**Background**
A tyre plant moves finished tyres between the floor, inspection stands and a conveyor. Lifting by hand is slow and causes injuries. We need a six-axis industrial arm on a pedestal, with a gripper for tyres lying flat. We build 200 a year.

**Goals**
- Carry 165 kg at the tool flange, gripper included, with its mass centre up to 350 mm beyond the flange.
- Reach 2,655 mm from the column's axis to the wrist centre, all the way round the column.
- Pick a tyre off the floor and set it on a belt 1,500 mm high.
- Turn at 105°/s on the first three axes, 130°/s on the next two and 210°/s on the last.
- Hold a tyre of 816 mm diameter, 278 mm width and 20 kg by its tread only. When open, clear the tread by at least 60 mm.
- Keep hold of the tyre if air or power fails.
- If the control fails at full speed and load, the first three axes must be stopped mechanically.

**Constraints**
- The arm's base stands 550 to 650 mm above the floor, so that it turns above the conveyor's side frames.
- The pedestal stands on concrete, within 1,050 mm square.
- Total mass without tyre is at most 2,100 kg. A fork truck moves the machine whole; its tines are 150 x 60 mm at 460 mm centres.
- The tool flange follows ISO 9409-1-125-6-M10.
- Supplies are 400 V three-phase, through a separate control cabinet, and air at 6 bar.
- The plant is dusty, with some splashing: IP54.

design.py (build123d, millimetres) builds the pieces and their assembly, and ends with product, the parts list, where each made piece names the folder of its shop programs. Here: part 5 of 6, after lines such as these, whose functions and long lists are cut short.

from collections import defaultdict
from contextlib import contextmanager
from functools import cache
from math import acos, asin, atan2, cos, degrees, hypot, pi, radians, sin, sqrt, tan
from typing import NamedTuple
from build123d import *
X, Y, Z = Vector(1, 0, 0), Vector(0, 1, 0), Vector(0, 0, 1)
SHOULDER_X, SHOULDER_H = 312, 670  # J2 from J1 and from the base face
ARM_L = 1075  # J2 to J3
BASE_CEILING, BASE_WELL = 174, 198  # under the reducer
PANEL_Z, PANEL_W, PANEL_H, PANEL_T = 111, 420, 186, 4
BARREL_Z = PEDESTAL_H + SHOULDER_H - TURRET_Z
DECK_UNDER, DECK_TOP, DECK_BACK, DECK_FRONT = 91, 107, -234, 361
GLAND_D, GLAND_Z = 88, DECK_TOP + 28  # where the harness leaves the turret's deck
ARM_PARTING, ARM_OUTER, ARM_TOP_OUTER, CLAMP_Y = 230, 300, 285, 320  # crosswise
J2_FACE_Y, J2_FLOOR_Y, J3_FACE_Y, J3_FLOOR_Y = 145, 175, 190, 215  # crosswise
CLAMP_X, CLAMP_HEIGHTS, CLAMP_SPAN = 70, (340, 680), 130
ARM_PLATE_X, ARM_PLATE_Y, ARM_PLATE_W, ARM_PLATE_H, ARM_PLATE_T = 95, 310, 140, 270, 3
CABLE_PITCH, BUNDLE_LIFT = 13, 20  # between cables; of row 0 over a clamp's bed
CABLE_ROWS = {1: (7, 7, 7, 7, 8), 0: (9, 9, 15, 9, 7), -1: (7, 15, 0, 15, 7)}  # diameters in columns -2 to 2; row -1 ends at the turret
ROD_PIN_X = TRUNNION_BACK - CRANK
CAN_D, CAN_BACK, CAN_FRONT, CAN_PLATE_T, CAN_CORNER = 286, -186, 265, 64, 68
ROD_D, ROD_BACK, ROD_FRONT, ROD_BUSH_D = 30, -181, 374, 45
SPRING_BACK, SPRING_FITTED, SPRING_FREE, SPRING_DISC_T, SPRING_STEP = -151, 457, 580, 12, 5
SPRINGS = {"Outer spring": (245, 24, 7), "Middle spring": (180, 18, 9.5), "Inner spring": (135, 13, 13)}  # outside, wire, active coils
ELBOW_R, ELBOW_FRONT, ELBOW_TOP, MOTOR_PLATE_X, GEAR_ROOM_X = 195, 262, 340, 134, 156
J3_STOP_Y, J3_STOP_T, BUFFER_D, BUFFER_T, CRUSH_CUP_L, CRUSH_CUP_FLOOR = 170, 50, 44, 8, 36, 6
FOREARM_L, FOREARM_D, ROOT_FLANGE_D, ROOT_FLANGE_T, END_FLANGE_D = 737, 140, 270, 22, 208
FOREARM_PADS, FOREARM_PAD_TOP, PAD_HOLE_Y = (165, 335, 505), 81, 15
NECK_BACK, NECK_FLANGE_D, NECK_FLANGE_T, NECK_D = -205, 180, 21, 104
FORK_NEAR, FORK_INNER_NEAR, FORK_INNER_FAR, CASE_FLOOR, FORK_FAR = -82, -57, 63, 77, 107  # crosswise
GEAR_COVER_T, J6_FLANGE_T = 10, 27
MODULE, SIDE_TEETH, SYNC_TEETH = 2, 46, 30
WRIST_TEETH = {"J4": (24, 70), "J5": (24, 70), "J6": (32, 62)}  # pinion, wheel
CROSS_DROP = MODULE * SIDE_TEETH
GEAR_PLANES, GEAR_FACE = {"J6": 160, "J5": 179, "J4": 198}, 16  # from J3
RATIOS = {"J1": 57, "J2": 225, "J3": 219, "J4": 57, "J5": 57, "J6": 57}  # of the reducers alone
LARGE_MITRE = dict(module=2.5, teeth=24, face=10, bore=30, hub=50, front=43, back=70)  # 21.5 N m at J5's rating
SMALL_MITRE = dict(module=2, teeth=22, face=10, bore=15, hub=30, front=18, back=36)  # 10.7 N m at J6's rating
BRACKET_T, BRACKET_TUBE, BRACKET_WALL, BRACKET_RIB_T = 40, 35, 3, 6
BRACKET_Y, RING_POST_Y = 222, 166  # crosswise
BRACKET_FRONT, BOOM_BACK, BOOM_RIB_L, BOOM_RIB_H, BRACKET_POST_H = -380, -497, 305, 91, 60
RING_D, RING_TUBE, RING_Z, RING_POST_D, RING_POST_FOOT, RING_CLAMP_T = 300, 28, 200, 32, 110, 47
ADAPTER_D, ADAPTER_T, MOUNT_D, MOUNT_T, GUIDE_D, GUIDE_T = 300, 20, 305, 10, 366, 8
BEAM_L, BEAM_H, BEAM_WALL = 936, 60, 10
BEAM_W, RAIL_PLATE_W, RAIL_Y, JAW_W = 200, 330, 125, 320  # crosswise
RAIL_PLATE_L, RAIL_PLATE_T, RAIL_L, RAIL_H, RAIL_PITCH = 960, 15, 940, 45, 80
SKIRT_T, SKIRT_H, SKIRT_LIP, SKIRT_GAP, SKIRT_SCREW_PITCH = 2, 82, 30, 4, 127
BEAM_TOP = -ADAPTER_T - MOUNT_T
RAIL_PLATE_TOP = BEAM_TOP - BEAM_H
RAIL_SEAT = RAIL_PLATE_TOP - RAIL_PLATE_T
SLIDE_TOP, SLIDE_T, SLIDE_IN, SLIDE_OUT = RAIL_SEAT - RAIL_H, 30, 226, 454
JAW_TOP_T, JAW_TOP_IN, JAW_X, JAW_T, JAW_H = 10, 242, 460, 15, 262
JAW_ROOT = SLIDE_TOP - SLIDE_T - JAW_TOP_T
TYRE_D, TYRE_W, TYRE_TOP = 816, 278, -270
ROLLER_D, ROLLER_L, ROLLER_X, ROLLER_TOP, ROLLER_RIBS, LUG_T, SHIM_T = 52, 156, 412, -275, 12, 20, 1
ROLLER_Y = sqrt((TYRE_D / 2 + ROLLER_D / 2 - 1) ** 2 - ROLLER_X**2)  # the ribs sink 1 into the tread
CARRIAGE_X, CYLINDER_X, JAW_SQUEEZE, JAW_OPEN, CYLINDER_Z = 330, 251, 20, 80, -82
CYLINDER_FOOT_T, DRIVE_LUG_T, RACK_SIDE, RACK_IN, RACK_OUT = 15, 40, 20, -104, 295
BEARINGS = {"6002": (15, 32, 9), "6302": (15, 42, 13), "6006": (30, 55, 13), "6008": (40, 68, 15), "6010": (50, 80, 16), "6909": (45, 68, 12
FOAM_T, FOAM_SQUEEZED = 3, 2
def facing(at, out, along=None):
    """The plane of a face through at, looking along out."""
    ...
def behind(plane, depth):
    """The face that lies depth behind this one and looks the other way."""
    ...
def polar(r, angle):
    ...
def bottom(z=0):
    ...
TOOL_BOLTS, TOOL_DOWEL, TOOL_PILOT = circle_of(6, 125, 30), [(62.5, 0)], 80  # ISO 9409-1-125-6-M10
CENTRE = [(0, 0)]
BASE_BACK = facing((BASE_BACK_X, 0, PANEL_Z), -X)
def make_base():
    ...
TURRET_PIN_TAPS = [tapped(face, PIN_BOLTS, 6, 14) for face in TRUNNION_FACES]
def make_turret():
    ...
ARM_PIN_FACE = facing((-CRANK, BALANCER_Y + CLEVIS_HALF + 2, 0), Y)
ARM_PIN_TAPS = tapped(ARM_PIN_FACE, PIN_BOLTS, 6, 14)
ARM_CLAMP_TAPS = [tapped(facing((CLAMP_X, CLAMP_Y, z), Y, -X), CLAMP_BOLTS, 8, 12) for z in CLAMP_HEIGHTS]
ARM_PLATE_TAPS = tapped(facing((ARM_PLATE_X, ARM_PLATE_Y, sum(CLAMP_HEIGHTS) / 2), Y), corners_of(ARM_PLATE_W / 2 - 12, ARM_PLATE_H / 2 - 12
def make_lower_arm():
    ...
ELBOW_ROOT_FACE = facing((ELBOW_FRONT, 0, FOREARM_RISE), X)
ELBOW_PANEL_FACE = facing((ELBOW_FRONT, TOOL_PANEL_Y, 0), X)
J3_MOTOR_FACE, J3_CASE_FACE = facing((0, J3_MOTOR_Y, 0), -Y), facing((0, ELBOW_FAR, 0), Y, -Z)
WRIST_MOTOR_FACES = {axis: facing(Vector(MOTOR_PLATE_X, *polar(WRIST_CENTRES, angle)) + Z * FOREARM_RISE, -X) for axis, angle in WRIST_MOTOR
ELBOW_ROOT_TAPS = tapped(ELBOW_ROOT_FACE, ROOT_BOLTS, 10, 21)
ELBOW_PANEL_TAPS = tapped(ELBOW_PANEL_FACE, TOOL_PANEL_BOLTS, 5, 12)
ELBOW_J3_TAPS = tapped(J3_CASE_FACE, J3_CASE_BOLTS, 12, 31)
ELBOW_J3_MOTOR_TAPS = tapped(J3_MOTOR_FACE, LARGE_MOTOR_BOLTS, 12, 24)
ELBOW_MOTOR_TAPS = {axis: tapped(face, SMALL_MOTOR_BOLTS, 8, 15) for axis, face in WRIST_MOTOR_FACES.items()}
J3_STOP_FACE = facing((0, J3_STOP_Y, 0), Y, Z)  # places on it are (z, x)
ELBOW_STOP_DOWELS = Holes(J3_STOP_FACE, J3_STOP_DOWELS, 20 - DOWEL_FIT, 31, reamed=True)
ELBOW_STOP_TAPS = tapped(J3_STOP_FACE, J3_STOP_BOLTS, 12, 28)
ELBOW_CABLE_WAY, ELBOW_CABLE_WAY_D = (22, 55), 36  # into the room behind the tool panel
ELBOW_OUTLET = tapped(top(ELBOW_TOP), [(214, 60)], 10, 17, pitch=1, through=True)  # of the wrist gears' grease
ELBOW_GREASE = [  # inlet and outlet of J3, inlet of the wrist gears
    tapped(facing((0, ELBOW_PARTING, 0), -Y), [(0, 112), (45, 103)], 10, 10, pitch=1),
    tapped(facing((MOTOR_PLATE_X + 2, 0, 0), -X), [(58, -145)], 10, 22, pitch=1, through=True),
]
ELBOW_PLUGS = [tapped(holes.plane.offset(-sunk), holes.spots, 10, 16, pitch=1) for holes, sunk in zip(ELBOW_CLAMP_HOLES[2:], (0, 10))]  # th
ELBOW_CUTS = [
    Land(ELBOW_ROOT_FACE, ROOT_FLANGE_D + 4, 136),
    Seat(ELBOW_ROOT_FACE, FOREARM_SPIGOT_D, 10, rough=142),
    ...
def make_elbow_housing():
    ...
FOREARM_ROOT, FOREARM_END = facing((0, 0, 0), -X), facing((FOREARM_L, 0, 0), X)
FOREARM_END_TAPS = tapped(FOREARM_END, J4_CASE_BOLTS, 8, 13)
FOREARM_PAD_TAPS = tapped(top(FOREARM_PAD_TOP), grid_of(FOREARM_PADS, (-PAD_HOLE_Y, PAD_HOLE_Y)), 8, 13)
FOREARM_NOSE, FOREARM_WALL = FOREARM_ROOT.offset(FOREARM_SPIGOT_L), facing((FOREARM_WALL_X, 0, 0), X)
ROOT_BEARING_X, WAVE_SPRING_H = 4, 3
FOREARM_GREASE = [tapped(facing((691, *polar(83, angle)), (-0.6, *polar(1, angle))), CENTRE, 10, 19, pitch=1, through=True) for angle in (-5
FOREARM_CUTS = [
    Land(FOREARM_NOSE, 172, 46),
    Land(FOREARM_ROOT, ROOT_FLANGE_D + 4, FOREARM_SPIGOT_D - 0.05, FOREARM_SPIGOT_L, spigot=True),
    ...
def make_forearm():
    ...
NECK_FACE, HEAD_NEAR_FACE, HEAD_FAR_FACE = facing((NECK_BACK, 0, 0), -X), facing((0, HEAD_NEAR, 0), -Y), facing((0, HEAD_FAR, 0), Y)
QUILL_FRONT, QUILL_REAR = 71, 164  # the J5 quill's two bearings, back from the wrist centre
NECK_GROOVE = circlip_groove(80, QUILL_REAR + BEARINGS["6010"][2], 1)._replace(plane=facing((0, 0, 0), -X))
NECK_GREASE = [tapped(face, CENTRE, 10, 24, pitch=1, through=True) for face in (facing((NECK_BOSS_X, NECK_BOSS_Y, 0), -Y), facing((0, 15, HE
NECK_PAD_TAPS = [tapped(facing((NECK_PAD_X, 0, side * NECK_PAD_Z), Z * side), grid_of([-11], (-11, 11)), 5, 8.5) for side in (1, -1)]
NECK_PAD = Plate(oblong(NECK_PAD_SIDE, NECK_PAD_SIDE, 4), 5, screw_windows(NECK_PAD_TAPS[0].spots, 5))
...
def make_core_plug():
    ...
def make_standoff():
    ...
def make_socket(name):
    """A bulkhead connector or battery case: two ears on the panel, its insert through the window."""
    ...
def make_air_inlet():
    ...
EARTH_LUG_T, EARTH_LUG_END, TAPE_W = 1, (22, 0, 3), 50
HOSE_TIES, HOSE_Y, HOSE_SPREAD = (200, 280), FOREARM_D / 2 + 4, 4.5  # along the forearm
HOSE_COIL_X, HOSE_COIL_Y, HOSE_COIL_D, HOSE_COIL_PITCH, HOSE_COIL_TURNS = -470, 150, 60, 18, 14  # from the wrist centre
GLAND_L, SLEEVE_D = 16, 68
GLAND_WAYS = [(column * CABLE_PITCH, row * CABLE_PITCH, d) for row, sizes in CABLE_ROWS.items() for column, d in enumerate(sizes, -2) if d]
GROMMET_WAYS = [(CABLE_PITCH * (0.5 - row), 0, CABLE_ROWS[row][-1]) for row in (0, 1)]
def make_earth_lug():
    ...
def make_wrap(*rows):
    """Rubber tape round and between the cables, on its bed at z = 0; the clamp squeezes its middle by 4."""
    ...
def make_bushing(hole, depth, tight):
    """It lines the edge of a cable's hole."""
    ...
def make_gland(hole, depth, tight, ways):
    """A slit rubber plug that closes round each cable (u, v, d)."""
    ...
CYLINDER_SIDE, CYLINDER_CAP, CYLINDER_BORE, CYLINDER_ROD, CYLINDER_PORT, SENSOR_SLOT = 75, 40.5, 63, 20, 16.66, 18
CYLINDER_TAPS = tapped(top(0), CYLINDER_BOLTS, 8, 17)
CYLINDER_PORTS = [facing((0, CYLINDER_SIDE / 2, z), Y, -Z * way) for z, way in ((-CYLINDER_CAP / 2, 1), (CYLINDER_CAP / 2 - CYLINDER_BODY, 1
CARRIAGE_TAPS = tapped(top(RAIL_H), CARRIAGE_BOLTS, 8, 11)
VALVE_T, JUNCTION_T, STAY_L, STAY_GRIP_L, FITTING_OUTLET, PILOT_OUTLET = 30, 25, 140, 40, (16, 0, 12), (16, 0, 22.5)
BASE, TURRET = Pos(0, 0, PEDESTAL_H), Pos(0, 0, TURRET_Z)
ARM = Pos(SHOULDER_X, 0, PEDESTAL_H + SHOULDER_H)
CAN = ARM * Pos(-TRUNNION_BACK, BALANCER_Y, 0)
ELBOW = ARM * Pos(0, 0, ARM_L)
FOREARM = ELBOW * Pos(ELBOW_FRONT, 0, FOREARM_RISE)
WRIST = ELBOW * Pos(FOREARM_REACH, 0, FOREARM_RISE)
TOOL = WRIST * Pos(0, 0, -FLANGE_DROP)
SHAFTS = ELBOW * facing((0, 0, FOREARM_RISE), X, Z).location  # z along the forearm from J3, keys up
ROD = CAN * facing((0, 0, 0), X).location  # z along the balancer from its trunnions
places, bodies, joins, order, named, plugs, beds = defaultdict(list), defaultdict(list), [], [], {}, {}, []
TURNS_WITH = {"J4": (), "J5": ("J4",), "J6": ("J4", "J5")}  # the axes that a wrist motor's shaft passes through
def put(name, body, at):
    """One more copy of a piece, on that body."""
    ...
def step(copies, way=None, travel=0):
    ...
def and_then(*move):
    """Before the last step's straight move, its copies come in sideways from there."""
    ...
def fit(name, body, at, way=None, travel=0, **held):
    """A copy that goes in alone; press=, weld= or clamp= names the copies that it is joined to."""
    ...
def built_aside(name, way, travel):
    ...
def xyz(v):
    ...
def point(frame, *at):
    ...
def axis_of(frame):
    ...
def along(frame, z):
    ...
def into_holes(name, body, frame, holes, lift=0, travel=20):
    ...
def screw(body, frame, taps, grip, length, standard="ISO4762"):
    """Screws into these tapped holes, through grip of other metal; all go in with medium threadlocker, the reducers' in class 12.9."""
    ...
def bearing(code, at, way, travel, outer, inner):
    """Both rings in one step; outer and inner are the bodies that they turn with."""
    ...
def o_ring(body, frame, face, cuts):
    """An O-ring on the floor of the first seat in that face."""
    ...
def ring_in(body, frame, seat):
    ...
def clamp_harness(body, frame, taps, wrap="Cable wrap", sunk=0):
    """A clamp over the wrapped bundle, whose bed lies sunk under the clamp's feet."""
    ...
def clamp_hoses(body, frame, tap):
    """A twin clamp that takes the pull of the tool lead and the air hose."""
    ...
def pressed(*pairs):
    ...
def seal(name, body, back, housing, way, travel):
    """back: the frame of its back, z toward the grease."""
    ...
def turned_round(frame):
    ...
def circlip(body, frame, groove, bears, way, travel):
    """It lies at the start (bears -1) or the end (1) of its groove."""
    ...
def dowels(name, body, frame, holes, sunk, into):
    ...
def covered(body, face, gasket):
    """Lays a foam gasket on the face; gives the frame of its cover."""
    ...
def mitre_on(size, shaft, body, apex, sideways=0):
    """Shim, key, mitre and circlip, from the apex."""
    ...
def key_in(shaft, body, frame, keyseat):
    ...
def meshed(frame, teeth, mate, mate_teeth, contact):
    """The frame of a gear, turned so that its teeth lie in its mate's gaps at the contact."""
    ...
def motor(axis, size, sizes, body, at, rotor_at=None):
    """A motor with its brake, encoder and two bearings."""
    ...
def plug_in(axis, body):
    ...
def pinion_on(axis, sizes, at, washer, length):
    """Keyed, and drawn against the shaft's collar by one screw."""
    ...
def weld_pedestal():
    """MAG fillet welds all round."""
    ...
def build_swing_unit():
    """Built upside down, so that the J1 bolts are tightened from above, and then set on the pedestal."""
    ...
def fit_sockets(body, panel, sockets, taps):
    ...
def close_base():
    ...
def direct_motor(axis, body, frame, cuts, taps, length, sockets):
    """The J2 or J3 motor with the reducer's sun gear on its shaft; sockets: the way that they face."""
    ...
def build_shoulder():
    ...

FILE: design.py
def build_balancer():
    """83 N/mm in all: 10.2 kN with the arm upright, 27 kN and 5.9 kN m at 75 degrees."""
    plate_at = along(ROD, CAN_FRONT)
    with built_aside("balancer", -X, 520):
        can = fit("Balancer can", "balancer", CAN)
        for face in CAN_BOSS_FACES:
            fit("Trunnion bush", "balancer", CAN * face.location, face.z_dir, 30, press=[can])
        with built_aside("balancer rod", X, 450):
            fit("Balancer rod", "balancer rod", along(ROD, ROD_BACK))
            fit("Spring disc", "balancer rod", along(ROD, SPRING_BACK), -X, 60)
            fit("Rod nut", "balancer rod", along(ROD, SPRING_BACK - SPRING_DISC_T - 15), -X, 30)
        for k, name in enumerate(SPRINGS):
            fit(name, "balancer", along(ROD, SPRING_BACK + k * SPRING_STEP), X, 520)
        with built_aside("front plate", X, 130):  # closed in a guarded press
            plate = fit("Balancer front plate", "balancer", plate_at)
            bush = fit("Rod bush", "balancer", along(plate_at, CAN_PLATE_T + 1), X, 80, press=[plate])
            fit("Rod wiper", "balancer", along(plate_at, CAN_PLATE_T + 1 + ROD_BUSH.inside[0][-1]), X, 10, press=[bush])
            into_holes("Grease plug", "balancer", plate_at, ROD_GREASE_TAP, -5)  # takes a nipple when the bush is greased
        screw("balancer", CAN, CAN_FRONT_TAPS, CAN_PLATE_T - CAN_PLATE_HOLES.sink_depth, 80)
        with built_aside("rod eye", X, 45):
            eye_at = CAN * facing((ROD_PIN_X, -EYE_T / 2, 0), Y).location
            eye = fit("Rod eye", "balancer rod", eye_at)
            fit("Eye bush", "balancer rod", eye_at, Y, 50, press=[eye])
        into_holes("Lock screw", "balancer rod", eye_at, EYE_LOCK_TAP, (ROD_D - EYE_T) / 2 + 5.97)
        fit("Balancer cover", "balancer", CAN * CAN_BACK_FACE.location, -X, 20)
        screw("balancer", CAN, CAN_COVER_TAPS, CAN_COVER_T, 25, "ISO10642")
    for taps in TURRET_PIN_TAPS:
        fit("Trunnion pin", "turret", TURRET * taps.plane.location, taps.plane.z_dir, 80)
        screw("turret", TURRET, taps, PIN_HEAD_T, 20, "ISO10642")
        into_holes("Grease plug", "turret", TURRET * taps.plane.location, PIN_PLUG)
    fit("Rod pin", "lower arm", ARM * ARM_PIN_FACE.location, Y, 130)
    screw("lower arm", ARM, ARM_PIN_TAPS, PIN_HEAD_T, 20, "ISO10642")
    into_holes("Grease plug", "lower arm", ARM * ARM_PIN_FACE.location, PIN_PLUG)
    into_holes("Grease plug", "balancer", CAN * CAN_BACK_FACE.location, JACK_TAP)


def build_elbow():
    reducer, stop = ELBOW * J3_CASE_FACE.location, ELBOW * J3_STOP_FACE.location
    with built_aside("elbow", -Y, 50):
        housing = fit("Elbow housing", "forearm", ELBOW)
        o_ring("forearm", ELBOW, J3_CASE_FACE, ELBOW_CUTS)
        step([put("J3 reducer case", "forearm", reducer), put("J3 reducer output", "lower arm", reducer)], Y, 60)
        screw("forearm", ELBOW, ELBOW_J3_TAPS, J3_FLANGE_T, 50)
        for taps in ELBOW_GREASE:
            into_holes("Grease nipple", "forearm", ELBOW, taps._replace(spots=taps.spots[:1]))
        for taps in (ELBOW_GREASE[0]._replace(spots=ELBOW_GREASE[0].spots[1:]), ELBOW_OUTLET):
            into_holes("Grease plug", "forearm", ELBOW, taps)
        for taps in ELBOW_PLUGS:
            into_holes("Grease plug", "forearm", ELBOW, taps, -6)
        dowels("Stop dowel", "forearm", ELBOW, ELBOW_STOP_DOWELS, 30, housing)
        fit("J3 stop", "forearm", stop, Y, 35)
        screw("forearm", ELBOW, ELBOW_STOP_TAPS, J3_STOP_T / 2, 50)
        for taps in J3_CUP_TAPS:
            at = stop * taps.plane.location
            cup = fit("Crush cup", "forearm", at, axis_of(at), 20)
            screw("forearm", stop, taps, CRUSH_CUP_FLOOR, 16, "ISO10642")
            fit("Cup buffer", "forearm", along(at, CRUSH_CUP_L), axis_of(at), 20, press=[cup])
        fit("Grommet", "forearm", ELBOW * facing((146.6, *ELBOW_CABLE_WAY), -X).location, -X, 25, press=[housing])
    for taps, length in zip(J3_OUTPUT_TAPS, (45, 50)):
        screw("lower arm", reducer, taps, J3_FLOOR_Y - J3_FACE_Y, length)
    panel = covered("forearm", ELBOW * ELBOW_PANEL_FACE.location, "Tool gasket")
    fit("Tool panel", "forearm", panel, X, 20)
    screw("forearm", ELBOW, ELBOW_PANEL_TAPS, FOAM_SQUEEZED + PANEL_T, 16)
    fit_sockets("forearm", panel, TOOL_SOCKETS, TOOL_SOCKET_TAPS)
    fit("Arm plate", "lower arm", ARM * ARM_PLATE_TAPS.plane.location, Y, 20)
    screw("lower arm", ARM, ARM_PLATE_TAPS, ARM_PLATE_T, 10, "ISO7380")
    for taps in ARM_CLAMP_TAPS:
        clamp_harness("lower arm", ARM, taps)
    clamp_harness("forearm", stop, J3_CLAMP_TAPS)

def build_forearm():
    """Each shaft runs in a bearing in the next one's wheel; a wave spring holds the stack against the elbow."""
    shafts = {"J6": J6_SHAFT, "J5": J5_SHAFT, "J4": J4_SHAFT}
    for axis, code, inner in (("J6", "6002", None), ("J5", "6302", "J6"), ("J4", "6006", "J5")):
        body = f"{axis} shaft"
        with built_aside(body, X, 1000):
            shaft = fit(body, body, SHAFTS)
            key_in(shaft, body, SHAFTS, shafts[axis].keyseats[0])
            wheel = fit(f"{axis} wheel", body, along(SHAFTS, GEAR_PLANES[axis]), -X, 50, press=[shaft])
            if inner:
                z = GEAR_PLANES[axis] + WHEEL_SEATS[axis] - BEARINGS[code][2]
                pressed((bearing(code, along(SHAFTS, z), -X, 45, body, f"{inner} shaft")[0], wheel))
                seal(f"{inner} hub seal", body, turned_round(along(SHAFTS, z - 1)), wheel, -X, 30)
            else:
                bearing(code, along(SHAFTS, J6_SHAFT.start), -X, 15, "forearm", body)
    o_ring("forearm", ELBOW, ELBOW_ROOT_FACE, ELBOW_CUTS)
    root = along(SHAFTS, ELBOW_FRONT + ROOT_BEARING_X)
    with built_aside("forearm", X, 900):
        tube = fit("Forearm", "forearm", FOREARM)
        fit("Wave spring", "forearm", along(root, BEARINGS["6909"][2]), -X, 35)
        bearing("6909", root, -X, 30, "forearm", "J4 shaft")
        seal("J4 hub seal", "forearm", FOREARM * FOREARM_NOSE.offset(-8.5).location, tube, -X, 15)
    screw("forearm", ELBOW, ELBOW_ROOT_TAPS, ROOT_FLANGE_T, 40)
    seal("Forearm seal", "forearm", FOREARM * FOREARM_WALL.offset(-8.5).location, tube, X, 460)
    key_in("J4 shaft-1", "J4 shaft", SHAFTS, J4_SHAFT.keyseats[1])
    reducer = along(SHAFTS, ELBOW_FRONT + FOREARM_L)
    o_ring("forearm", FOREARM, FOREARM_END, FOREARM_CUTS)
    sleeve = put("J4 reducer input", "J4 shaft", reducer)  # it slides on its key
    step([put("J4 reducer case", "forearm", reducer), put("J4 reducer output", "wrist neck", reducer), sleeve], X, 130)
    screw("forearm", FOREARM, FOREARM_END_TAPS, J4_FLANGE_T, 20)
    for taps in FOREARM_GREASE:
        into_holes("Grease plug", "forearm", FOREARM, taps, -1)
    for axis, sockets in (("J4", Y), ("J5", -Y), ("J6", Y)):
        at = ELBOW * facing(WRIST_MOTOR_FACES[axis].origin, X, sockets.cross(X)).location
        rotor_at = meshed(at, WRIST_TEETH[axis][0], SHAFTS, WRIST_TEETH[axis][1], (at.position + SHAFTS.position) / 2)
        o_ring("forearm", ELBOW, WRIST_MOTOR_FACES[axis], ELBOW_CUTS)
        with built_aside(f"{axis} motor", -X, 110):
            motor(axis, "Small", SMALL_MOTOR, "forearm", at, rotor_at)
            pinion_on(axis, SMALL_MOTOR, rotor_at, "Small end washer", 45)
        screw("forearm", ELBOW, ELBOW_MOTOR_TAPS[axis], SMALL_MOTOR.flange, 25)
        plug_in(axis, "forearm")
    direct_motor("J3", "forearm", ELBOW, ELBOW_CUTS, ELBOW_J3_MOTOR_TAPS, 35, Z)
    return reducer


def cross_shaft(body, at, taps):
    """A cross shaft with its mitre gear, in two bearings in its sleeve."""
    o_ring("wrist fork", WRIST, taps.plane, FORK_CUTS)
    with built_aside(body, Y, 100):
        sleeve = fit("Bearing sleeve", "wrist fork", WRIST * taps.plane.location)
        rings = [bearing("6002", along(at, z), way, 15, "wrist fork", body) for z, way in ((SMALL_SHOULDER, -Y), (CASE_FLOOR + SLEEVE_FLANGE_T - 9, Y))]
        shaft = fit("Cross shaft", body, at, -Y, 80, press=[inner for _, inner in rings])
        mitre_on("Small", shaft, body, at)
        fit("Shim 15", body, along(at, CASE_FLOOR + SLEEVE_FLANGE_T), Y, 30)  # picked to take up the end play
        key_in(shaft, body, at, CROSS_KEYSEATS[1])
    screw("wrist fork", WRIST, taps, SLEEVE_FLANGE_T, 12, "ISO7380")
    return sleeve, shaft


def build_quills(apex):
    _, rear_groove, inner_groove = J5_QUILL.grooves
    _, mitre_groove, *bearing_grooves = J6_QUILL.grooves
    outer = fit("J5 quill", "J5 shaft", apex)
    cup = put("Pilot bearing cup", "J5 shaft", along(apex, LARGE_NOSE + 0.2))
    step([cup, put("Pilot bearing", "J6 shaft with J5", along(apex, LARGE_NOSE + 0.2))], X, 20)
    seal("Quill seal", "J5 shaft", turned_round(along(apex, QUILL_SEAL + 7)), outer, -X, 70)
    front = bearing("6008", along(apex, QUILL_FRONT), X, 55, "wrist neck", "J5 shaft")
    rear = bearing("6010", along(apex, QUILL_REAR), -X, 40, "wrist neck", "J5 shaft")
    circlip("J5 shaft", apex, rear_groove, -1, -X, 25)
    mitre_on("Large", outer, "J5 shaft", apex)
    with built_aside("J6 quill", -X, 200):
        inner = fit("J6 quill", "J6 shaft", apex)
        circlip("J6 shaft", apex, bearing_grooves[0], 1, -X, 40)
        middle = bearing("6002", along(apex, QUILL_BEARING), -X, 40, "J5 shaft", "J6 shaft")
        circlip("J6 shaft", apex, bearing_grooves[1], -1, -X, 30)
    circlip("J5 shaft", apex, inner_groove, -1, -X, 50)
    fit("J6 coupling", "J6 shaft", apex, -X, 50, press=[inner])
    circlip("J6 shaft", apex, mitre_groove, -1, X, 30)
    mitre_on("Small", inner, "J6 shaft", apex, sideways=25)
    pressed((cup, outer), (front[1], outer), (rear[1], outer), (middle[1], inner))


def build_wrist(j4_reducer):
    apex = WRIST * facing((0, 0, 0), -X, Z).location
    with built_aside("wrist neck", X, 50):
        neck = fit("Wrist neck", "wrist neck", WRIST)
        with built_aside("quills", -X, 200):
            build_quills(apex)
        circlip("wrist neck", apex, NECK_GROOVE, -1, -X, 30)
        seal("Neck seal", "wrist neck", turned_round(along(apex, QUILL_END - 4)), neck, -X, 25)
        fit("J5 coupling", "J5 shaft", apex, -X, 20)
        screw("J5 shaft", apex, J5_QUILL_TAPS, COUPLING_END - QUILL_END, 35)
        o_ring("wrist neck", WRIST, NECK_FACE, NECK_CUTS)
        for taps in NECK_GREASE:
            into_holes("Grease plug", "wrist neck", WRIST, taps, -0.5)
    screw("wrist neck", j4_reducer, J4_OUTPUT_TAPS, NECK_FLANGE_T, 35)
    for taps in NECK_PAD_TAPS:
        fit("Neck pad", "wrist neck", WRIST * taps.plane.location, taps.plane.z_dir, 20)
        screw("wrist neck", WRIST, taps, NECK_PAD.t, 12, "ISO7380")
    head = bearing("6910", WRIST * HEAD_FAR_FACE.offset(-21).location, Y, 30, "wrist neck", "wrist fork")
    seal("Wrist seal", "wrist neck", WRIST * behind(HEAD_FAR_FACE, 0).location, neck, Y, 15)
    with built_aside("wrist fork", X, 170):
        fit("Wrist fork", "wrist fork", WRIST)
        for taps in FORK_GREASE:
            into_holes("Grease plug", "wrist fork", WRIST, taps, -1)

    centre, low = WRIST.position, WRIST.position - Z * CROSS_DROP
    upper = meshed(facing(centre, Y).location, SMALL_MITRE["teeth"], apex, SMALL_MITRE["teeth"], centre + Y - X)
    lower = meshed(facing(low, Y).location, SIDE_TEETH, upper, SIDE_TEETH, (centre + low) / 2)
    reducer = WRIST * behind(FORK_RING_FACE, 0).location
    mitre = meshed(facing(centre, -Y).location, LARGE_MITRE["teeth"], apex, LARGE_MITRE["teeth"], centre - Y - X)
    o_ring("wrist fork", WRIST, FORK_RING_FACE, FORK_CUTS)
    with built_aside("J5 reducer", -Y, 70):
        shaft = put("J5 reducer input", "J5 input", mitre)
        step([put("J5 reducer case", "wrist fork", reducer), put("J5 reducer carrier", "wrist neck", reducer), shaft])
        mitre_on("Large", shaft, "J5 input", mitre)
        ring_in("wrist neck", reducer, J5_CARRIER_GROOVE)
    screw("wrist neck", WRIST, NECK_CARRIER_TAPS, J5_CARRIER_GRIP, 70)
    screw("wrist fork", WRIST, FORK_RING_TAPS, J5_FLANGE_T, 30)
    cover = reducer * J5_COVER_TAPS.plane.location
    ring_in("wrist fork", reducer, J5_COVER_GROOVE)
    fit("J5 cover", "wrist fork", cover, -Y, 15)
    screw("wrist fork", reducer, J5_COVER_TAPS, J5_COVER_T - 6, 16)
    into_holes("Grease plug", "wrist fork", cover, J5_COVER_PLUG)

    crossing = [(body, at, *cross_shaft(body, at, taps)) for body, at, taps in zip(("upper cross shaft", "lower cross shaft"), (upper, lower), FORK_SLEEVE_TAPS)]
    pressed((head[1], crossing[0][2]))
    for body, at, _, shaft in crossing:
        fit("Side gear", body, along(at, SIDE_GEAR_Y), Y, 30, press=[shaft])
        circlip(body, at, CROSS_SHAFT.grooves[1], -1, Y, 15)
    cover = WRIST * FORK_CASE_FACE.offset(GASKET_SQUEEZED).location
    fit("Cover gasket", "wrist fork", WRIST * FORK_CASE_FACE.location, Y, 15)
    fit("Gear cover", "wrist fork", cover, Y, 15)
    screw("wrist fork", WRIST, FORK_COVER_TAPS, GEAR_COVER_T - 6 + GASKET_SQUEEZED, 16)
    into_holes("Grease plug", "wrist fork", cover, GEAR_COVER_PLUGS)

    reducer = WRIST * FORK_FOOT_FACE.location
    mitre = meshed(facing(low, -Z).location, SMALL_MITRE["teeth"], lower, SMALL_MITRE["teeth"], low + Y - Z)
    o_ring("wrist fork", WRIST, FORK_FOOT_FACE, FORK_CUTS)
    with built_aside("J6 reducer", -Z, 55):
        shaft = put("J6 reducer input", "J6 input", mitre)
        step([put("J6 reducer case", "wrist fork", reducer), put("J6 reducer output", "gripper", reducer), shaft])
        mitre_on("Small", shaft, "J6 input", mitre)
        into_holes("Grease plug", "gripper", reducer, J6_ANVIL_WAY)
    screw("wrist fork", WRIST, FORK_FOOT_TAPS, J6_FLANGE_T - 9, 30)
    flange = along(reducer, J6_OUTPUT_L)
    fit("Tool flange", "gripper", flange, -Z, 25)
    screw("gripper", reducer, J6_OUTPUT_TAPS, TOOL_FLANGE_T - 9, 20)
    return flange


def build_hose_bracket():
    """TIG welded."""
    deck = FOREARM_PAD_TOP + BRACKET_T
    boom_top, rib_y = deck + BRACKET_TUBE, BRACKET_Y + BRACKET_RIB_T / 2
    holder_at = WRIST * Pos(0, RING_POST_Y, boom_top + BRACKET_POST_H)
    with built_aside("hose bracket", Z, 60):
        plate = fit("Bracket plate", "forearm", along(WRIST, FOREARM_PAD_TOP))
        boom = fit("Bracket boom", "forearm", WRIST * facing((BOOM_BACK, BRACKET_Y, deck + BRACKET_TUBE / 2), X).location, Z, 20, weld=[plate])
        fit("Bracket rib", "forearm", WRIST * facing((BRACKET_FRONT, rib_y, deck), -Y).location, Y, 40, weld=[plate, boom])
        post = fit("Bracket post", "forearm", WRIST * Pos(0, BRACKET_Y, boom_top), Z, 20, weld=[boom])
        fit("Ring holder", "forearm", holder_at, Z, 20, weld=[post])
        fit("Boom rib", "forearm", WRIST * facing((-BRACKET_TUBE / 2, rib_y, boom_top), -Y).location, Y, 40, weld=[boom, post])
        with built_aside("hose ring", -Z, 55):
            stem = fit("Ring post", "forearm", WRIST * Pos(0, RING_POST_Y, RING_POST_FOOT))
            half = fit("Hose ring half", "forearm", along(WRIST, RING_Z), -Y, 20, weld=[stem])
            fit("Hose ring half", "forearm", along(WRIST, RING_Z) * Rot(0, 0, 180), -Y, 20, weld=[half])
        into_holes("Set screw", "forearm", holder_at, RING_CLAMP_TAP, -0.05)
        clamp_hoses("forearm", along(WRIST, FOREARM_PAD_TOP), BRACKET_HOSE_TAP)
    screw("forearm", FOREARM, FOREARM_PAD_TAPS._replace(spots=FOREARM_PAD_TAPS.spots[2:]), BRACKET_T, 50, "ISO4017")
    for x in HOSE_TIES:
        fit("Hose tie", "forearm", FOREARM * Pos(x, 0), tie=["Forearm-1"])
        order[-1]["in_place"] = "tied"


def fit_adapter(flange):
    body, adapter_at = "gripper", along(TOOL, -ADAPTER_T)
    with built_aside("adapter", -Z, 50):
        adapter = fit("Adapter", body, adapter_at)
        fit("Centring ring", body, TOOL, Z, 15, press=[adapter])
        fit("Flange dowel", body, TOOL * Pos(*TOOL_DOWEL[0], -10), Z, 15, press=[adapter])
        dowels("Beam dowel", body, adapter_at, ADAPTER_DOWELS, 10, adapter)
        stay_out = STAY_L - ADAPTER_STAY_TAP.thread_depth + 3
        into_holes("Hose stay", body, adapter_at, ADAPTER_STAY_TAP, stay_out, 50)
        into_holes("Stay nut", body, adapter_at, ADAPTER_STAY_TAP, 0, STAY_L)
        into_holes("Stay grip", body, adapter_at, ADAPTER_STAY_TAP, stay_out - 14)
        with built_aside("hose guide", Z, 30):
            guide = fit("Guide disc", body, TOOL)
            fit("Guide rim", body, adapter_at, -Z, 15)
            screw(body, adapter_at, GUIDE_RIM_TAPS, GUIDE_T, 20)
            for spot in GUIDE_POSTS:
                fit("Guide post", body, TOOL * Pos(*spot), Z, 15, press=[guide])
            post_at = TOOL * Pos(0, CLAMP_POST_Y, GUIDE_T)
            fit("Clamp post", body, post_at, Z, 15)
            screw(body, post_at, CLAMP_POST_TAPS, GUIDE_T, 16)
            clamp_hoses(body, post_at, CLAMP_POST_HOSE_TAP)
        screw(body, adapter_at, ADAPTER_GUIDE_TAPS, GUIDE_T, 20, "ISO10642")
    screw(body, flange, TOOL_FLANGE_TAPS, ADAPTER_T - 11, 20)


def build_gripper_frame():
    body, beam_at, plate_at = "gripper", along(TOOL, BEAM_TOP), along(TOOL, RAIL_SEAT)
    fit("Mount plate", body, beam_at)
    with built_aside("beam", -Z, 40):
        fit("Gripper beam", body, beam_at)
        for side, jaw in ((1, "front jaw"), (-1, "rear jaw")):
            at = TOOL * facing((side * CYLINDER_X, 0, CYLINDER_Z), X * side, Z * side).location
            foot = TOOL * facing((side * CYLINDER_X, 0, CYLINDER_Z), X * side, Y * side).location
            with built_aside(f"{jaw} cylinder", -Z, 70):
                named[jaw] = [put("Air cylinder", body, at), put("Air cylinder rod", jaw, along(at, JAW_SQUEEZE))]
                step(named[jaw])
                fit("Reed switch", body, at * Pos(side * SENSOR_SLOT, 4 - CYLINDER_SIDE / 2, -100 - side * 40), Y, 10)  # shut at the front, open at the rear
                step([put(name, body, at * port.location) for name, port in zip(("Lock valve", "Air fitting"), CYLINDER_PORTS)], -Y, 12)
                fit("Cylinder foot", body, foot, X * side, 100)
                screw(body, at, CYLINDER_TAPS, CYLINDER_FOOT_T, 30)
            screw(body, foot, CYLINDER_FOOT_TAPS, BEAM_WALL, 25, "ISO10642")
    screw(body, beam_at, MOUNT_BEAM_TAPS, BEAM_WALL, 25)
    with built_aside("rail plate", -Z, 50):
        plate = fit("Rail plate", body, plate_at)
        dowels("Leg dowel", body, plate_at, RAIL_PLATE_DOWELS, 8, plate)
        dowels("Dowel 6", body, plate_at, RAIL_DATUMS, 11, plate)
        for y in (RAIL_Y, -RAIL_Y):
            fit("Rail", body, plate_at * facing((0, y, 0), -Z).location, -Z, 15)
        screw(body, plate_at, RAIL_PLATE_RAIL_TAPS, 14, 25)
        fit("Sync pinion", "sync pinion", along(plate_at, -SYNC_PINION_L - 0.1) * Rot(0, 0, 90), -Z, 15)
        step([put("Rack roller", body, plate_at * Pos(*spot, -SYNC_PINION_L - 0.1)) for spot in RACK_ROLLERS], -Z, 15)
        step([put("Shoulder screw", body, plate_at * Pos(*spot) * bottom().location) for spot in CENTRE + RACK_ROLLERS], -Z, 60)
    screw(body, beam_at, BEAM_LEG_TAPS, RAIL_PLATE_T, 25, "ISO10642")


def build_jaw(jaw, frame):
    out, slide_at = frame.x_axis.direction, along(frame, SLIDE_TOP - SLIDE_T)
    carriages = [frame * facing((CARRIAGE_X, y, RAIL_SEAT), -Z).location for y in (RAIL_Y, -RAIL_Y)]
    step([put("Carriage", jaw, at) for at in carriages], out, 220)
    lug_at = frame * facing((DRIVE_LUG_X, DRIVE_LUG_T / 2, SLIDE_TOP), -Y).location
    rod = frame * facing((DRIVE_LUG_X, 0, CYLINDER_Z), X).location

    def on_rod(name, z):
        fit(name, jaw, along(rod, z), out, 55)
        and_then(0, 0, -100)

    on_rod("Washer M16", -PISTON_WASHER_T)
    fit("Drive lug", jaw, lug_at, out, 40)
    on_rod("Washer M16", DRIVE_LUG_WEB)
    on_rod("Piston nut", DRIVE_LUG_WEB + PISTON_WASHER_T)  # with threadlocker; two threads stand out
    with built_aside(f"{jaw} slide", -Z, 40):
        dowels("Dowel 6", jaw, slide_at, SLIDE_DOWELS, 8, fit("Slide", jaw, slide_at))
        fit("Rack", jaw, frame * Pos(0, RACK_Y, SLIDE_TOP), Z, 15)
        screw(jaw, frame * Pos(0, RACK_Y, SLIDE_TOP), RACK_TAPS, SLIDE_T - 11, 30)
        if jaw == "front jaw":
            into_holes("Tyre sensor", jaw, slide_at, SENSOR_TAP, travel=50)
    for at in carriages:
        screw(jaw, at, CARRIAGE_TAPS, SLIDE_T - 9, 30)
    screw(jaw, lug_at, DRIVE_LUG_TAPS, SLIDE_T - 11, 35)
    rollers = [frame * Pos(ROLLER_X, y, ROLLER_TOP - ROLLER_L) for y in (ROLLER_Y, -ROLLER_Y)]
    with built_aside(jaw, -Z, 20):  # MAG welded; the grip puts 34 MPa on the toes of the lugs' welds
        head = fit("Jaw top", jaw, along(frame, JAW_ROOT))
        plate = fit("Jaw plate", jaw, frame * facing((JAW_X, 0, JAW_ROOT), X).location, -Z, 15, weld=[head])
        for y in (ROLLER_Y, -ROLLER_Y):
            fit("Jaw gusset", jaw, frame * facing((JAW_X, y + JAW_TOP_T / 2 - 24 * y / ROLLER_Y, JAW_ROOT), -Y).location, -Z, 15, weld=[head, plate])
        for at in rollers:
            for z in (-LUG_T, ROLLER_L + SHIM_T):
                fit("Roller lug", jaw, along(at, z), -out, 15, weld=[plate])
        for at in rollers:
            fit("Grip roller", jaw, at, -out, 55)
            screw(jaw, at, ROLLER_TAPS[0], LUG_T, 35, "ISO7380")
            fit("Roller shim", jaw, along(at, ROLLER_L), -out, 55)  # picked to fill the gap that welding leaves
            screw(jaw, at, ROLLER_TAPS[1], LUG_T + SHIM_T, 35, "ISO7380")
    screw(jaw, slide_at, SLIDE_JAW_TAPS, JAW_TOP_T, 30)


def close_gripper():
    body, beam_at, plate_at = "gripper", along(TOOL, BEAM_TOP), along(TOOL, RAIL_SEAT)
    for turn in (90, -90):
        fit("Side skirt", body, along(TOOL, RAIL_PLATE_TOP) * Rot(0, 0, turn) * Pos(SKIRT_Y, 0), Y * turn / 90, 40)
    screw(body, plate_at, RAIL_PLATE_SKIRT_TAPS, SKIRT_T, 16, "ISO4017")
    for side, cap_taps, end_taps in zip((1, -1), BEAM_END_TAPS, RAIL_PLATE_END_TAPS):
        fit("Beam cap", body, beam_at * cap_taps.plane.location, X * side, 20)
        screw(body, beam_at, cap_taps, SKIRT_T, 10, "ISO7380")
        fit("End skirt", body, plate_at * facing(end_taps.plane.origin, X * side, Y * side).location, X * side, 15)
        screw(body, plate_at, end_taps, SKIRT_T, 10, "ISO7380")
    for stand, unit, t, taps in (("Valve block", "Solenoid valve", VALVE_T, BEAM_VALVE_TAPS), ("Box stand", "Junction box", JUNCTION_T, BEAM_STAND_TAPS)):
        at = beam_at * taps.plane.location
        fit(stand, body, at, axis_of(at), 80)
        screw(body, beam_at, taps, STAND_L - 34, 50)
        fit(unit, body, along(at, STAND_L), axis_of(at), 15)
        screw(body, at, UNIT_TAPS, t, t + 10)


def build_gripper():
    """Built upside down on the bench; it goes on and comes off the adapter's two dowels as one."""
    with built_aside("gripper", -Z, 60):
        build_gripper_frame()
        build_jaw("front jaw", TOOL)
        build_jaw("rear jaw", TOOL * Rot(0, 0, 180))
        close_gripper()
    for pair in (MOUNT_BOLTS[:2], MOUNT_BOLTS[2:]):
        screw("gripper", along(TOOL, BEAM_TOP), MOUNT_TAPS._replace(spots=pair), ADAPTER_T - ADAPTER_MOUNT_HOLES.sink_depth, 35)
        order[-1]["travel"] += 2 * GUIDE_T
        and_then(0, 2 * pair[0][1], 0)
    fit("Tyre", "gripper", along(TOOL, TYRE_TOP - TYRE_W / 2), -Z, 200)


# ================================================================ harness
def stop_at(body, frame, at, way):
    """One point of a cable's way, given in that frame."""
    return [body, xyz(point(frame, *at)), xyz((point(frame, *Vector(way)) - frame.position).normalized())]


def cable(d, *stops, finish="black rubber"):
    return {"d": d, "finish": finish, "through": list(stops)}


def hose_coil(row):
    """Lead and hose are a twin spiral beside the forearm: 2.6 m in all, which the wrist draws through the ring as it turns."""
    stops, r = [], HOSE_COIL_D / 2
    for quarter in range(2, 4 * HOSE_COIL_TURNS + 2):
        angle = 90 * (quarter - 1)
        y, z = polar(r, angle)
        at = (HOSE_COIL_X + HOSE_COIL_PITCH * (quarter / 4 + row / 2), HOSE_COIL_Y + y, z)
        stops.append(stop_at("forearm", WRIST, at, (HOSE_COIL_PITCH / 2 / pi, *polar(r, angle + 90))))
    return stops

def harness():
    panel, tool_panel, cables = BASE * BASE_BACK.location, ELBOW * ELBOW_PANEL_FACE.location, []
    power, signal, back = BASE_SOCKETS["Power socket"], BASE_SOCKETS["Signal socket"], PANEL_T - SOCKET_BACK

    def bundle(body, frame, at, way, across):
        """Where the middle of the bundle passes, and how its columns lie."""
        return body, frame * Plane(at, x_dir=across, z_dir=Vector(across).cross(Vector(way))).location

    def strand(stations, column, row):
        return [stop_at(body, frame, (column * CABLE_PITCH, 0, -row * CABLE_PITCH), Y) for body, frame in stations]

    def run(socket, stations, column, row, *onward, spread=1, **finish):
        """One cable from the back of a socket in the base, along the bundle and onward."""
        start = stop_at("base", panel, (socket[0] + spread * (16 if socket == signal else CABLE_PITCH) * column, socket[1] - spread * CABLE_PITCH * (row + (socket == power) / 2), back), -Z)
        cables.append(cable(CABLE_ROWS[row][column + 2], start, *strand(stations, column, row), *onward, **finish))

    def plug(body, axis, which):
        name, at = plugs[axis][which]
        return stop_at(body, at, plug_outlet(name), -X)

    in_base, on_turret, low_on_arm, high_on_arm, on_elbow = ([(body, bed * Pos(0, end * CLAMP_W / 2, BUNDLE_LIFT)) for end in (-1, 1)] for body, bed in beds)
    riser = [  # J1's half turn each way twists the 1150 between the clamp in the base and the gland
        *in_base,
        *[bundle("base", BASE, (*polar(150, a), 85), polar(1, a + 90), polar(-1, a)) for a in (-90, 0)],
        bundle("base", BASE, (70, 150, 85), -X, -Y),
        bundle("base", BASE, (0, 80, 85), -Y, X),
        bundle("base", BASE, (0, 0, BASE_CEILING - 7), Z, X),
        *[bundle("turret", TURRET, (0, 0, GLAND_Z + z), Z, X) for z in (-GLAND_L - 2, 4)],
    ]
    j2_loop = [
        bundle("turret", TURRET, (100, 340, DECK_TOP + 42), X, -Y),
        bundle("turret", TURRET, (SHOULDER_X - 100, 345, DECK_TOP + 44), X, -Y),
        bundle("turret", TURRET, (SHOULDER_X + 40, 350, BARREL_Z - 80), Z, -X - Y),
        bundle("lower arm", ARM, (CLAMP_X, CLAMP_Y + 26, CLAMP_HEIGHTS[0] - 70), Z, -X),
    ]
    j3_loop = [
        bundle("lower arm", ARM, (CLAMP_X - 4, CLAMP_Y + 32, CLAMP_HEIGHTS[1] + 70), (-0.1, 0.3, 1), (-1, 0, -0.1)),
        bundle("lower arm", ARM, (20, CLAMP_Y + 80, ARM_L - 150), Z, -X),
        bundle("forearm", ELBOW, (150, CLAMP_Y + 50, 0), (2, -0.7, 1), (-1, 0, 2)),
        bundle("forearm", ELBOW, (325, 285, 190), (0, -0.6, 1), -X),
    ]
    cables += [cable(SLEEVE_D, *strand(loop, 0, 0.5), finish="#77726e rubber") for loop in (j2_loop, j3_loop)]  # fabric sleeves
    to_elbow = [
        *riser,
        bundle("turret", TURRET, (0, 48, GLAND_Z + 52), Y, X),
        *on_turret,
        bundle("turret", TURRET, (0, 250, DECK_TOP + BUNDLE_LIFT), Y, X),
        *j2_loop,
        *low_on_arm,
        *high_on_arm,
        *j3_loop,
        *on_elbow,
        bundle("forearm", ELBOW, (122, 206, 195), (-1, -2, 0), -Z),
    ]
    over_disc = [*to_elbow, *[bundle("forearm", ELBOW, (110, y, 195), -Y, -Z) for y in (120, 96)]]
    across = [*over_disc, *[bundle("forearm", ELBOW, at, way, -Z) for at, way in (((56, 42, 195), -X), ((0, 42, 205), -X), ((-62, -25, 219), -Y), ((-62, -130, 219), -Y))]]
    for axis, row, stations, column, onward in (  # row 0: power and brake; row 1: encoder
        ("J1", 0, riser, -1, []),
        ("J1", 1, [("base", in_base[0][1] * Pos(-32, -50)), *riser], -2, [((-70, -40, 300), (-0.3, -0.1, 1)), ((-96, -62, 440), (0, -0.3, 1))]),
        ("J2", 0, riser, 1, [((45, -40, 260), (0.3, -0.5, 1)), ((71, -112, 300), -Y), ((140, -190, 280), (1, -0.5, 0))]),
        ("J2", 1, riser, 2, [((57, -40, 245), (0.3, -0.5, 1)), ((71, -112, 276), -Y), ((170, -262, 275), X)]),
        ("J3", 0, across, 0, [((-58, -215, 224), -Y), ((-30, -272, 168), (0.45, 0, -1))]),
        ("J3", 1, across, 0, [((-30, -295, 140), -Z)]),
        ("J4", 0, over_disc, 1, []),
        ("J4", 1, over_disc, 1, [((60, 45, 125), (-1, 0, -0.5)), ((-12, 20, 104), (-1, -0.7, 0))]),
        ("J5", 0, across, -1, [((-54, -192, 206), (0.6, -0.3, -0.75)), ((-8, -172, 192), (0.5, 0.75, 0.4))]),
        ("J5", 1, across, -1, [((-105, -172, 262), (-0.3, 0.3, 1))]),
        ("J6", 0, to_elbow, -2, [((95, 148, 256), (-0.4, 0, 1))]),
        ("J6", 1, to_elbow, -2, [((80, 140, 222), -X), ((0, 134, 226), -X)]),
    ):
        body, frame, layer = ("turret", TURRET, -1) if axis in ("J1", "J2") else ("forearm", ELBOW, row)
        run((power, signal)[row], stations, column, layer, *[stop_at(body, frame, *stop) for stop in onward], plug(body, axis, row))
    cables.append(cable(4, stop_at("base", panel, (power[0] - 41, power[1], back), -Z), stop_at("base", places["Earth lug"][0], EARTH_LUG_END, -X), finish="#9acd32 plastic"))

    beam, under_roof = along(TOOL, BEAM_TOP), ("base", in_base[0][1] * Pos(0, -50))
    valve, box = (beam * face.offset(STAND_L).location for face in (BEAM_NEAR, BEAM_FAR))
    for row, (source, name, d, finish) in enumerate(((signal, "Tool socket", 7, "black rubber"), (AIR_INLET, "Air socket", 8, "grey plastic"))):
        u, v = TOOL_SOCKETS[name]
        b = row * CABLE_PITCH
        way_y, way_z = ELBOW_CABLE_WAY[0] + CABLE_PITCH / 2 - b, ELBOW_CABLE_WAY[1]
        inward = [stop_at("forearm", ELBOW, *stop) for stop in (((108, way_y, 115), -Z), ((143, way_y, way_z), X), ((166, way_y, way_z), X))]
        run(source, [under_roof, *over_disc], 2, row, *inward, stop_at("forearm", tool_panel, (u, v, back), Z), spread=1 - row, finish=finish)
        side = TWIN_PITCH * (row - 0.5)
        on_bracket, on_gripper = ([stop_at(body, at, (side, end * TWIN_L / 2, TWIN_H / 2), Y) for end in (-1, 1)] for body, at in zip(("forearm", "gripper"), places["Twin clamp"]))
        outward = [
            stop_at("forearm", tool_panel, (u + SOCKETS[name][0] / 2 - 12, v, 20), X),
            stop_at("forearm", FOREARM, (50 + b, 110 + b, -110), Z),
            *[stop_at("forearm", FOREARM, (x, HOSE_Y, HOSE_SPREAD * (1 - 2 * row)), X) for x in (HOSE_TIES[0] - 10, HOSE_TIES[1] + 10)],
            *on_bracket,
            stop_at("forearm", WRIST, (HOSE_COIL_X - 20, HOSE_COIL_Y + 27 + b, 38), X),
            *hose_coil(row),
            stop_at("forearm", WRIST, (-180, 168 + b, 130), Z),
            stop_at("forearm", WRIST, (-110, 140 + b, 240), (1, -0.5, 0.15)),
            stop_at("forearm", WRIST, (b - 20, 95, RING_Z), (0, 0.1, -1)),
            stop_at("wrist fork", WRIST, (side, 175, 0), (0, 0.3, -1)),
            *on_gripper,
            stop_at("gripper", box, (side, -27, CLAMP_POST_Y + (CLAMP_POST_T + TWIN_H - BEAM_W) / 2 - STAND_L), Y),
        ]
        cables.append(cable(HOSE_D, *outward, finish=finish))
        round_guide = [stop_at("gripper", TOOL, (*polar(163 + b, angle), -10), (*polar(1, angle - 90), 0)) for angle in (55, 25)]
        under_rim = stop_at("gripper", TOOL, (190 + b, -90, -18), (-0.3, -1, 0))
        cables.append(cable(d - 2, stop_at("gripper", box, (16, b - 15, 12), X), *round_guide, under_rim, stop_at("gripper", valve, (17, 12 - b * 2, 15), -X), finish=finish))

    for lock, tee in zip(places["Lock valve"], places["Air fitting"]):  # only air on the opening side unlocks a cylinder
        cables.append(cable(4, stop_at("gripper", tee * Rot(0, 0, 180), FITTING_OUTLET, X), stop_at("gripper", lock, PILOT_OUTLET, -X), finish="grey plastic"))
    for fitting, (u, v) in zip(places["Lock valve"] + places["Air fitting"], [HOSE_WAYS[k] for k in (0, 1, 3, 2)]):
        cables.append(cable(6, stop_at("gripper", valve, (u, v, 0), -Z), stop_at("gripper", valve, (u, v, -STAND_L - BEAM_WALL), -Z), stop_at("gripper", fitting, FITTING_OUTLET, -X), finish="grey plastic"))
    slack = [stop_at("gripper", TOOL, (x, 72, BEAM_TOP - 22), X) for x in (25, 340)] + [stop_at("front jaw", TOOL, (345, 58, RAIL_SEAT), (-1, 0, -0.3))]
    senders = [[stop_at("gripper", at, (0, -2.5, -10), Y)] for at in places["Reed switch"]] + [[*slack, stop_at("front jaw", places["Tyre sensor"][0], (0, 0, 10), -Z)]]
    for sender, (u, v) in zip(senders, ((3, 1), (-3, 1), (0, -3))):
        cables.append(cable(3, stop_at("gripper", box, (u, v, 0), -Z), stop_at("gripper", box, (u, v, -STAND_L - BEAM_WALL), -Z), *sender))
    board = places["Backup board"][0]
    for socket, u in ((BASE_SOCKETS["Battery box"], BOARD_PLUG_X), (signal, -BOARD_PLUG_X)):
        for v, finish in ((-BOARD_PLUG_PITCH / 2, "red plastic"), (BOARD_PLUG_PITCH / 2, "black plastic")):
            cables.append(cable(2, stop_at("base", panel, (socket[0] - 2.3 * u, socket[1] - v, back), -Z), stop_at("base", board, (u, v, BOARD_T), -Z), finish=finish))
    return cables


# ================================================================ the product
YELLOW, WHITE, LAVENDER, GREEN, BLACK = "#ffee10 paint", "white paint", "#c2c2ff paint", "#bfffb5 paint", "black paint"
IRON, STEEL, GEAR_STEEL, ALLOY_STEEL, BRONZE = "ductile iron", "mild steel S235", "case-hardening steel 16MnCr5", "alloy steel 42CrMo4", "phosphor bronze"
STRONG_STEEL, CARBON_STEEL, SPRING_STEEL, SHAFT_STEEL, RUBBER, FOAM = "structural steel S355", "steel C45", "spring steel", "hardened shaft steel", "rubber NBR", "foam"
ALUMINIUM, SHEET_ALUMINIUM, CAST_ALUMINIUM = "aluminium 6061-T6", "aluminium 5052-H32", "aluminium A356"


def thread(d, pitch, start, end, male=True):
    return {"male": male, "d": d, "pitch": pitch, "from": xyz(start), "to": xyz(end)}


def threads_of(*features):
    return [thread(h.thread, h.pitch, m.position, point(m, 0, 0, -h.thread_depth), False) for h in features for m in h.mouths()]


def made(material, finish, *names, **more):
    return {name: {"folder": name.lower().replace(" ", "_"), "material": material, "finish": finish} | more for name in names}


def bought(what, material="steel", finish="steel", **more):
    return {"bought": what, "material": material, "finish": finish} | more


def motor_pieces(size, sizes, what, kg):
    sockets = [thread(*PLUGS[name], s.origin, s.offset(SOCKET_THREAD).origin) for name, s in zip((sizes.plug, "Encoder plug"), sizes.sockets)]
    return {
        f"{size} motor": bought(what, finish=BLACK, grams=kg * 620, threads=sockets[:1]),
        f"{size} motor rotor": bought(what, grams=kg * 240, threads=threads_of(sizes.end_tap)),
        f"{size} motor brake": bought(what, grams=kg * 100),
        f"{size} motor bearing": bought(what, "bearing steel"),
        f"{size} motor encoder": bought(what, "PBT-GF30", "#f01410 plastic", grams=kg * 20, threads=sockets[1:]),
    }


def reducer_pieces(axis, kind, rated, **parts):
    """parts: each part's kilograms and tapped holes."""
    what = f"{kind} cycloidal reducer {RATIOS[axis]}:1, {rated} N m, with main bearings and lip seals ({axis})"
    return {f"{axis} reducer {part}": bought(what, finish="blackened steel", grams=kg * 1000, threads=threads_of(*taps)) for part, (kg, *taps) in parts.items()}


def hinge(name, on, moves, at, axis, *span):
    return {"name": name, "type": "hinge", "on": on, "moves": moves, "at": xyz(at), "axis": xyz(axis)} | ({"range": list(span)} if span else {})


def spindle(body, on, at, axis):
    return hinge(body, on, body, at, axis)


def wrist_rotor(axis, at):
    chain = ["forearm", *[f"{axis} rotor with {other}" for other in TURNS_WITH[axis]], f"{axis} rotor"]
    return [spindle(body, on, at, X) for on, body in zip(chain, chain[1:])]


def slide(body, on, at, axis, *span):
    return hinge(body, on, body, at, axis, *span) | {"type": "slide"}


def gears(follows, drive, ratio, *between, **more):
    return {"follows": follows, "drive": drive, "ratio": ratio, "between": list(between)} | more


if __name__ == "__main__":
    weld_pedestal()
    build_swing_unit()
    close_base()
    build_shoulder()
    build_balancer()
    build_elbow()
    tool_flange = build_wrist(build_forearm())
    build_hose_bracket()
    fit_adapter(tool_flange)
    build_gripper()

    def copies(name, piece):
        return [at * piece for at in places[name]]

    assembly = Compound(children=[
        *copies("Floor plate", make_floor_plate()),  # Floor plate
        *copies("Fork tube", make_fork_tube()),  # Fork tube
        *copies("Side wall", make_side_wall()),  # Side wall
        *copies("End wall", make_end_wall()),  # End wall
        *copies("Top plate", make_top_plate()),  # Top plate
        *copies("Base dowel", make_pin(16, 40)),  # Base dowel
        *copies("Turret", make_turret()),  # Turret
        *copies("Pipe seal", make_seal("Pipe seal")),  # Pipe seal
        *copies("J1 stop dog", make_j1_stop_dog()),  # J1 stop dog
        *copies("J1 stop slider", make_j1_stop_slider()),  # J1 stop slider
        *copies("J1 stop keeper", make_j1_stop_keeper()),  # J1 stop keeper
        *copies("Crush tube", make_crush_tube()),  # Crush tube
        *copies("J1 reducer output", make_j1_reducer_output()),  # J1 reducer output
        *copies("J1 reducer input", make_j1_reducer_input()),  # J1 reducer input
        *copies("J1 reducer case", make_j1_reducer_case()),  # J1 reducer case
        *copies("Bearing 6824 outer ring", make_bearing_outer("6824")),  # Bearing 6824 outer ring
        *copies("Bearing 6824 inner ring", make_bearing_inner("6824")),  # Bearing 6824 inner ring
        *copies("Centre gear", make_centre_gear()),  # Centre gear
        *copies("O-ring 340", make_o_ring(340)),  # O-ring 340
        *copies("Base", make_base()),  # Base
        *copies("Grease plug", make_set_screw(10, 8, 5)),  # Grease plug
        *copies("Earth lug", make_earth_lug()),  # Earth lug
        *copies("Base wrap", make_wrap(-1, 0, 1)),  # Base wrap
        *copies("Cable clamp", make_cable_clamp()),  # Cable clamp
        *copies("O-ring 85", make_o_ring(85)),  # O-ring 85
        *copies("Cable pipe", make_cable_pipe()),  # Cable pipe
        *copies("O-ring 365", make_o_ring(365)),  # O-ring 365
        *copies("Pipe bushing", make_bushing(CABLE_PIPE.inside[0][0], 10, 0.6)),  # Pipe bushing
        *copies("Harness gland", make_gland(GLAND_D, GLAND_L, 2, GLAND_WAYS)),  # Harness gland
        *copies("Floor gasket", make_floor_gasket()),  # Floor gasket
        *copies("Base floor", make_base_floor()),  # Base floor
        *copies("Washer M20", make_washer(21, 37, 3)),  # Washer M20
        *copies("Cable wrap", make_wrap(0, 1)),  # Cable wrap
        *copies("O-ring 109", make_o_ring(109)),  # O-ring 109
        *copies("Large motor", make_large_motor()),  # Large motor
        *copies("Large motor brake", make_large_motor_brake()),  # Large motor brake
        *copies("Large motor encoder", make_large_motor_encoder()),  # Large motor encoder
        *copies("Large motor bearing", make_large_motor_bearing()),  # Large motor bearing
        *copies("Large motor rotor", make_large_motor_rotor()),  # Large motor rotor
        *copies("J1 pinion", make_j1_pinion()),  # J1 pinion
        *copies("Large end washer", make_washer(10.5, 42, END_WASHER_T)),  # Large end washer
        *copies("Large motor plug", make_plug("Large motor plug")),  # Large motor plug
        *copies("Motor plug", make_plug("Motor plug")),  # Motor plug
        *copies("Encoder plug", make_plug("Encoder plug")),  # Encoder plug
        *copies("Panel gasket", make_panel_gasket()),  # Panel gasket
        *copies("Connector panel", make_connector_panel()),  # Connector panel
        *copies("Power socket", make_socket("Power socket")),  # Power socket
        *copies("Signal socket", make_socket("Signal socket")),  # Signal socket
        *copies("Battery box", make_socket("Battery box")),  # Battery box
        *copies("Air inlet", make_air_inlet()),  # Air inlet
        *copies("Inlet nut", make_nut(12, 17, 4)),  # Inlet nut
        *copies("Standoff", make_standoff()),  # Standoff
        *copies("Backup board", make_backup_board()),  # Backup board
        *copies("Base gasket", make_base_gasket()),  # Base gasket
        *copies("Base cover", make_base_cover()),  # Base cover
        *copies("O-ring 320", make_o_ring(320)),  # O-ring 320
        *copies("J2 reducer case", make_j2_reducer_case()),  # J2 reducer case
        *copies("J2 reducer output", make_j2_reducer_output()),  # J2 reducer output
        *copies("Stop buffer", make_stop_buffer()),  # Stop buffer
        *copies("Grease nipple", make_grease_nipple()),  # Grease nipple
        *copies("Lower arm", make_lower_arm()),  # Lower arm
        *copies("O-ring 125", make_o_ring(125)),  # O-ring 125
        *copies("Core plug", make_core_plug()),  # Core plug
        *copies("J2 reducer input", make_input_gear()),  # J2 reducer input
        *copies("Balancer can", make_balancer_can()),  # Balancer can
        *copies("Trunnion bush", make_trunnion_bush()),  # Trunnion bush
        *copies("Balancer rod", make_balancer_rod()),  # Balancer rod
        *copies("Spring disc", make_spring_disc()),  # Spring disc
        *copies("Rod nut", make_nut(ROD_D, 46, 15)),  # Rod nut
        *copies("Outer spring", make_outer_spring()),  # Outer spring
        *copies("Middle spring", make_middle_spring()),  # Middle spring
        *copies("Inner spring", make_inner_spring()),  # Inner spring
        *copies("Balancer front plate", make_balancer_front_plate()),  # Balancer front plate
        *copies("Rod bush", make_rod_bush()),  # Rod bush
        *copies("Rod wiper", make_washer(ROD_D, WIPER_D, WIPER_T)),  # Rod wiper
        *copies("Rod eye", make_rod_eye()),  # Rod eye
        *copies("Eye bush", make_eye_bush()),  # Eye bush
        *copies("Lock screw", make_set_screw(6, 6, 3)),  # Lock screw
        *copies("Balancer cover", make_balancer_cover()),  # Balancer cover
        *copies("Trunnion pin", make_trunnion_pin()),  # Trunnion pin
        *copies("Rod pin", make_rod_pin()),  # Rod pin
        *copies("Elbow housing", make_elbow_housing()),  # Elbow housing
        *copies("O-ring 279", make_o_ring(279)),  # O-ring 279
        *copies("J3 reducer case", make_j3_reducer_case()),  # J3 reducer case
        *copies("J3 reducer output", make_j3_reducer_output()),  # J3 reducer output
        *copies("J3 stop", make_j3_stop()),  # J3 stop
        *copies("Stop dowel", make_pin(20, 60)),  # Stop dowel
        *copies("Crush cup", make_crush_cup()),  # Crush cup
        *copies("Cup buffer", make_cup_buffer()),  # Cup buffer
        *copies("Grommet", make_gland(ELBOW_CABLE_WAY_D, 17, 2, GROMMET_WAYS)),  # Grommet
        *copies("Arm plate", make_arm_plate()),  # Arm plate
        *copies("Tool gasket", make_tool_gasket()),  # Tool gasket
        *copies("Tool panel", make_tool_panel()),  # Tool panel
        *copies("Tool socket", make_socket("Tool socket")),  # Tool socket
        *copies("Air socket", make_socket("Air socket")),  # Air socket
        *copies("J6 shaft", make_j6_shaft()),  # J6 shaft
        *copies("Key 5", make_key(15)),  # Key 5
        *copies("J6 wheel", make_j6_wheel()),  # J6 wheel
        *copies("Bearing 6002 outer ring", make_bearing_outer("6002")),  # Bearing 6002 outer ring
        *copies("Bearing 6002 inner ring", make_bearing_inner("6002")),  # Bearing 6002 inner ring
        *copies("J5 shaft", make_j5_shaft()),  # J5 shaft
        *copies("Key 8", make_key(30)),  # Key 8
        *copies("J5 wheel", make_j5_wheel()),  # J5 wheel
        *copies("Bearing 6302 outer ring", make_bearing_outer("6302")),  # Bearing 6302 outer ring
        *copies("Bearing 6302 inner ring", make_bearing_inner("6302")),  # Bearing 6302 inner ring
        *copies("J4 shaft", make_j4_shaft()),  # J4 shaft
        *copies("J4 wheel", make_j4_wheel()),  # J4 wheel
        *copies("Bearing 6006 outer ring", make_bearing_outer("6006")),  # Bearing 6006 outer ring
        *copies("Bearing 6006 inner ring", make_bearing_inner("6006")),  # Bearing 6006 inner ring
        *copies("O-ring 153", make_o_ring(153)),  # O-ring 153
        *copies("Forearm", make_forearm()),  # Forearm
        *copies("Bearing 6909 outer ring", make_bearing_outer("6909")),  # Bearing 6909 outer ring
        *copies("Bearing 6909 inner ring", make_bearing_inner("6909")),  # Bearing 6909 inner ring
        *copies("Wave spring", make_wave_spring()),  # Wave spring
        *copies("J6 hub seal", make_seal("J6 hub seal")),  # J6 hub seal
        *copies("J5 hub seal", make_seal("J5 hub seal")),  # J5 hub seal
        *copies("J4 hub seal", make_seal("J4 hub seal")),  # J4 hub seal
        *copies("Forearm seal", make_seal("Forearm seal")),  # Forearm seal
        *copies("O-ring 145", make_o_ring(145)),  # O-ring 145
        *copies("J4 reducer input", make_j4_reducer_input()),  # J4 reducer input
        *copies("J4 reducer case", make_j4_reducer_case()),  # J4 reducer case
        *copies("J4 reducer output", make_j4_reducer_output()),  # J4 reducer output
        *copies("O-ring 105", make_o_ring(105)),  # O-ring 105
        *copies("Small motor", make_small_motor()),  # Small motor
        *copies("Small motor brake", make_small_motor_brake()),  # Small motor brake
        *copies("Small motor encoder", make_small_motor_encoder()),  # Small motor encoder
        *copies("Small motor bearing", make_small_motor_bearing()),  # Small motor bearing
        *copies("Small motor rotor", make_small_motor_rotor()),  # Small motor rotor
        *copies("J4 pinion", make_j4_pinion()),  # J4 pinion
        *copies("Small end washer", make_washer(8.4, 36, END_WASHER_T)),  # Small end washer
        *copies("J5 pinion", make_j5_pinion()),  # J5 pinion
        *copies("J6 pinion", make_j6_pinion()),  # J6 pinion
        *copies("J3 reducer input", make_input_gear()),  # J3 reducer input
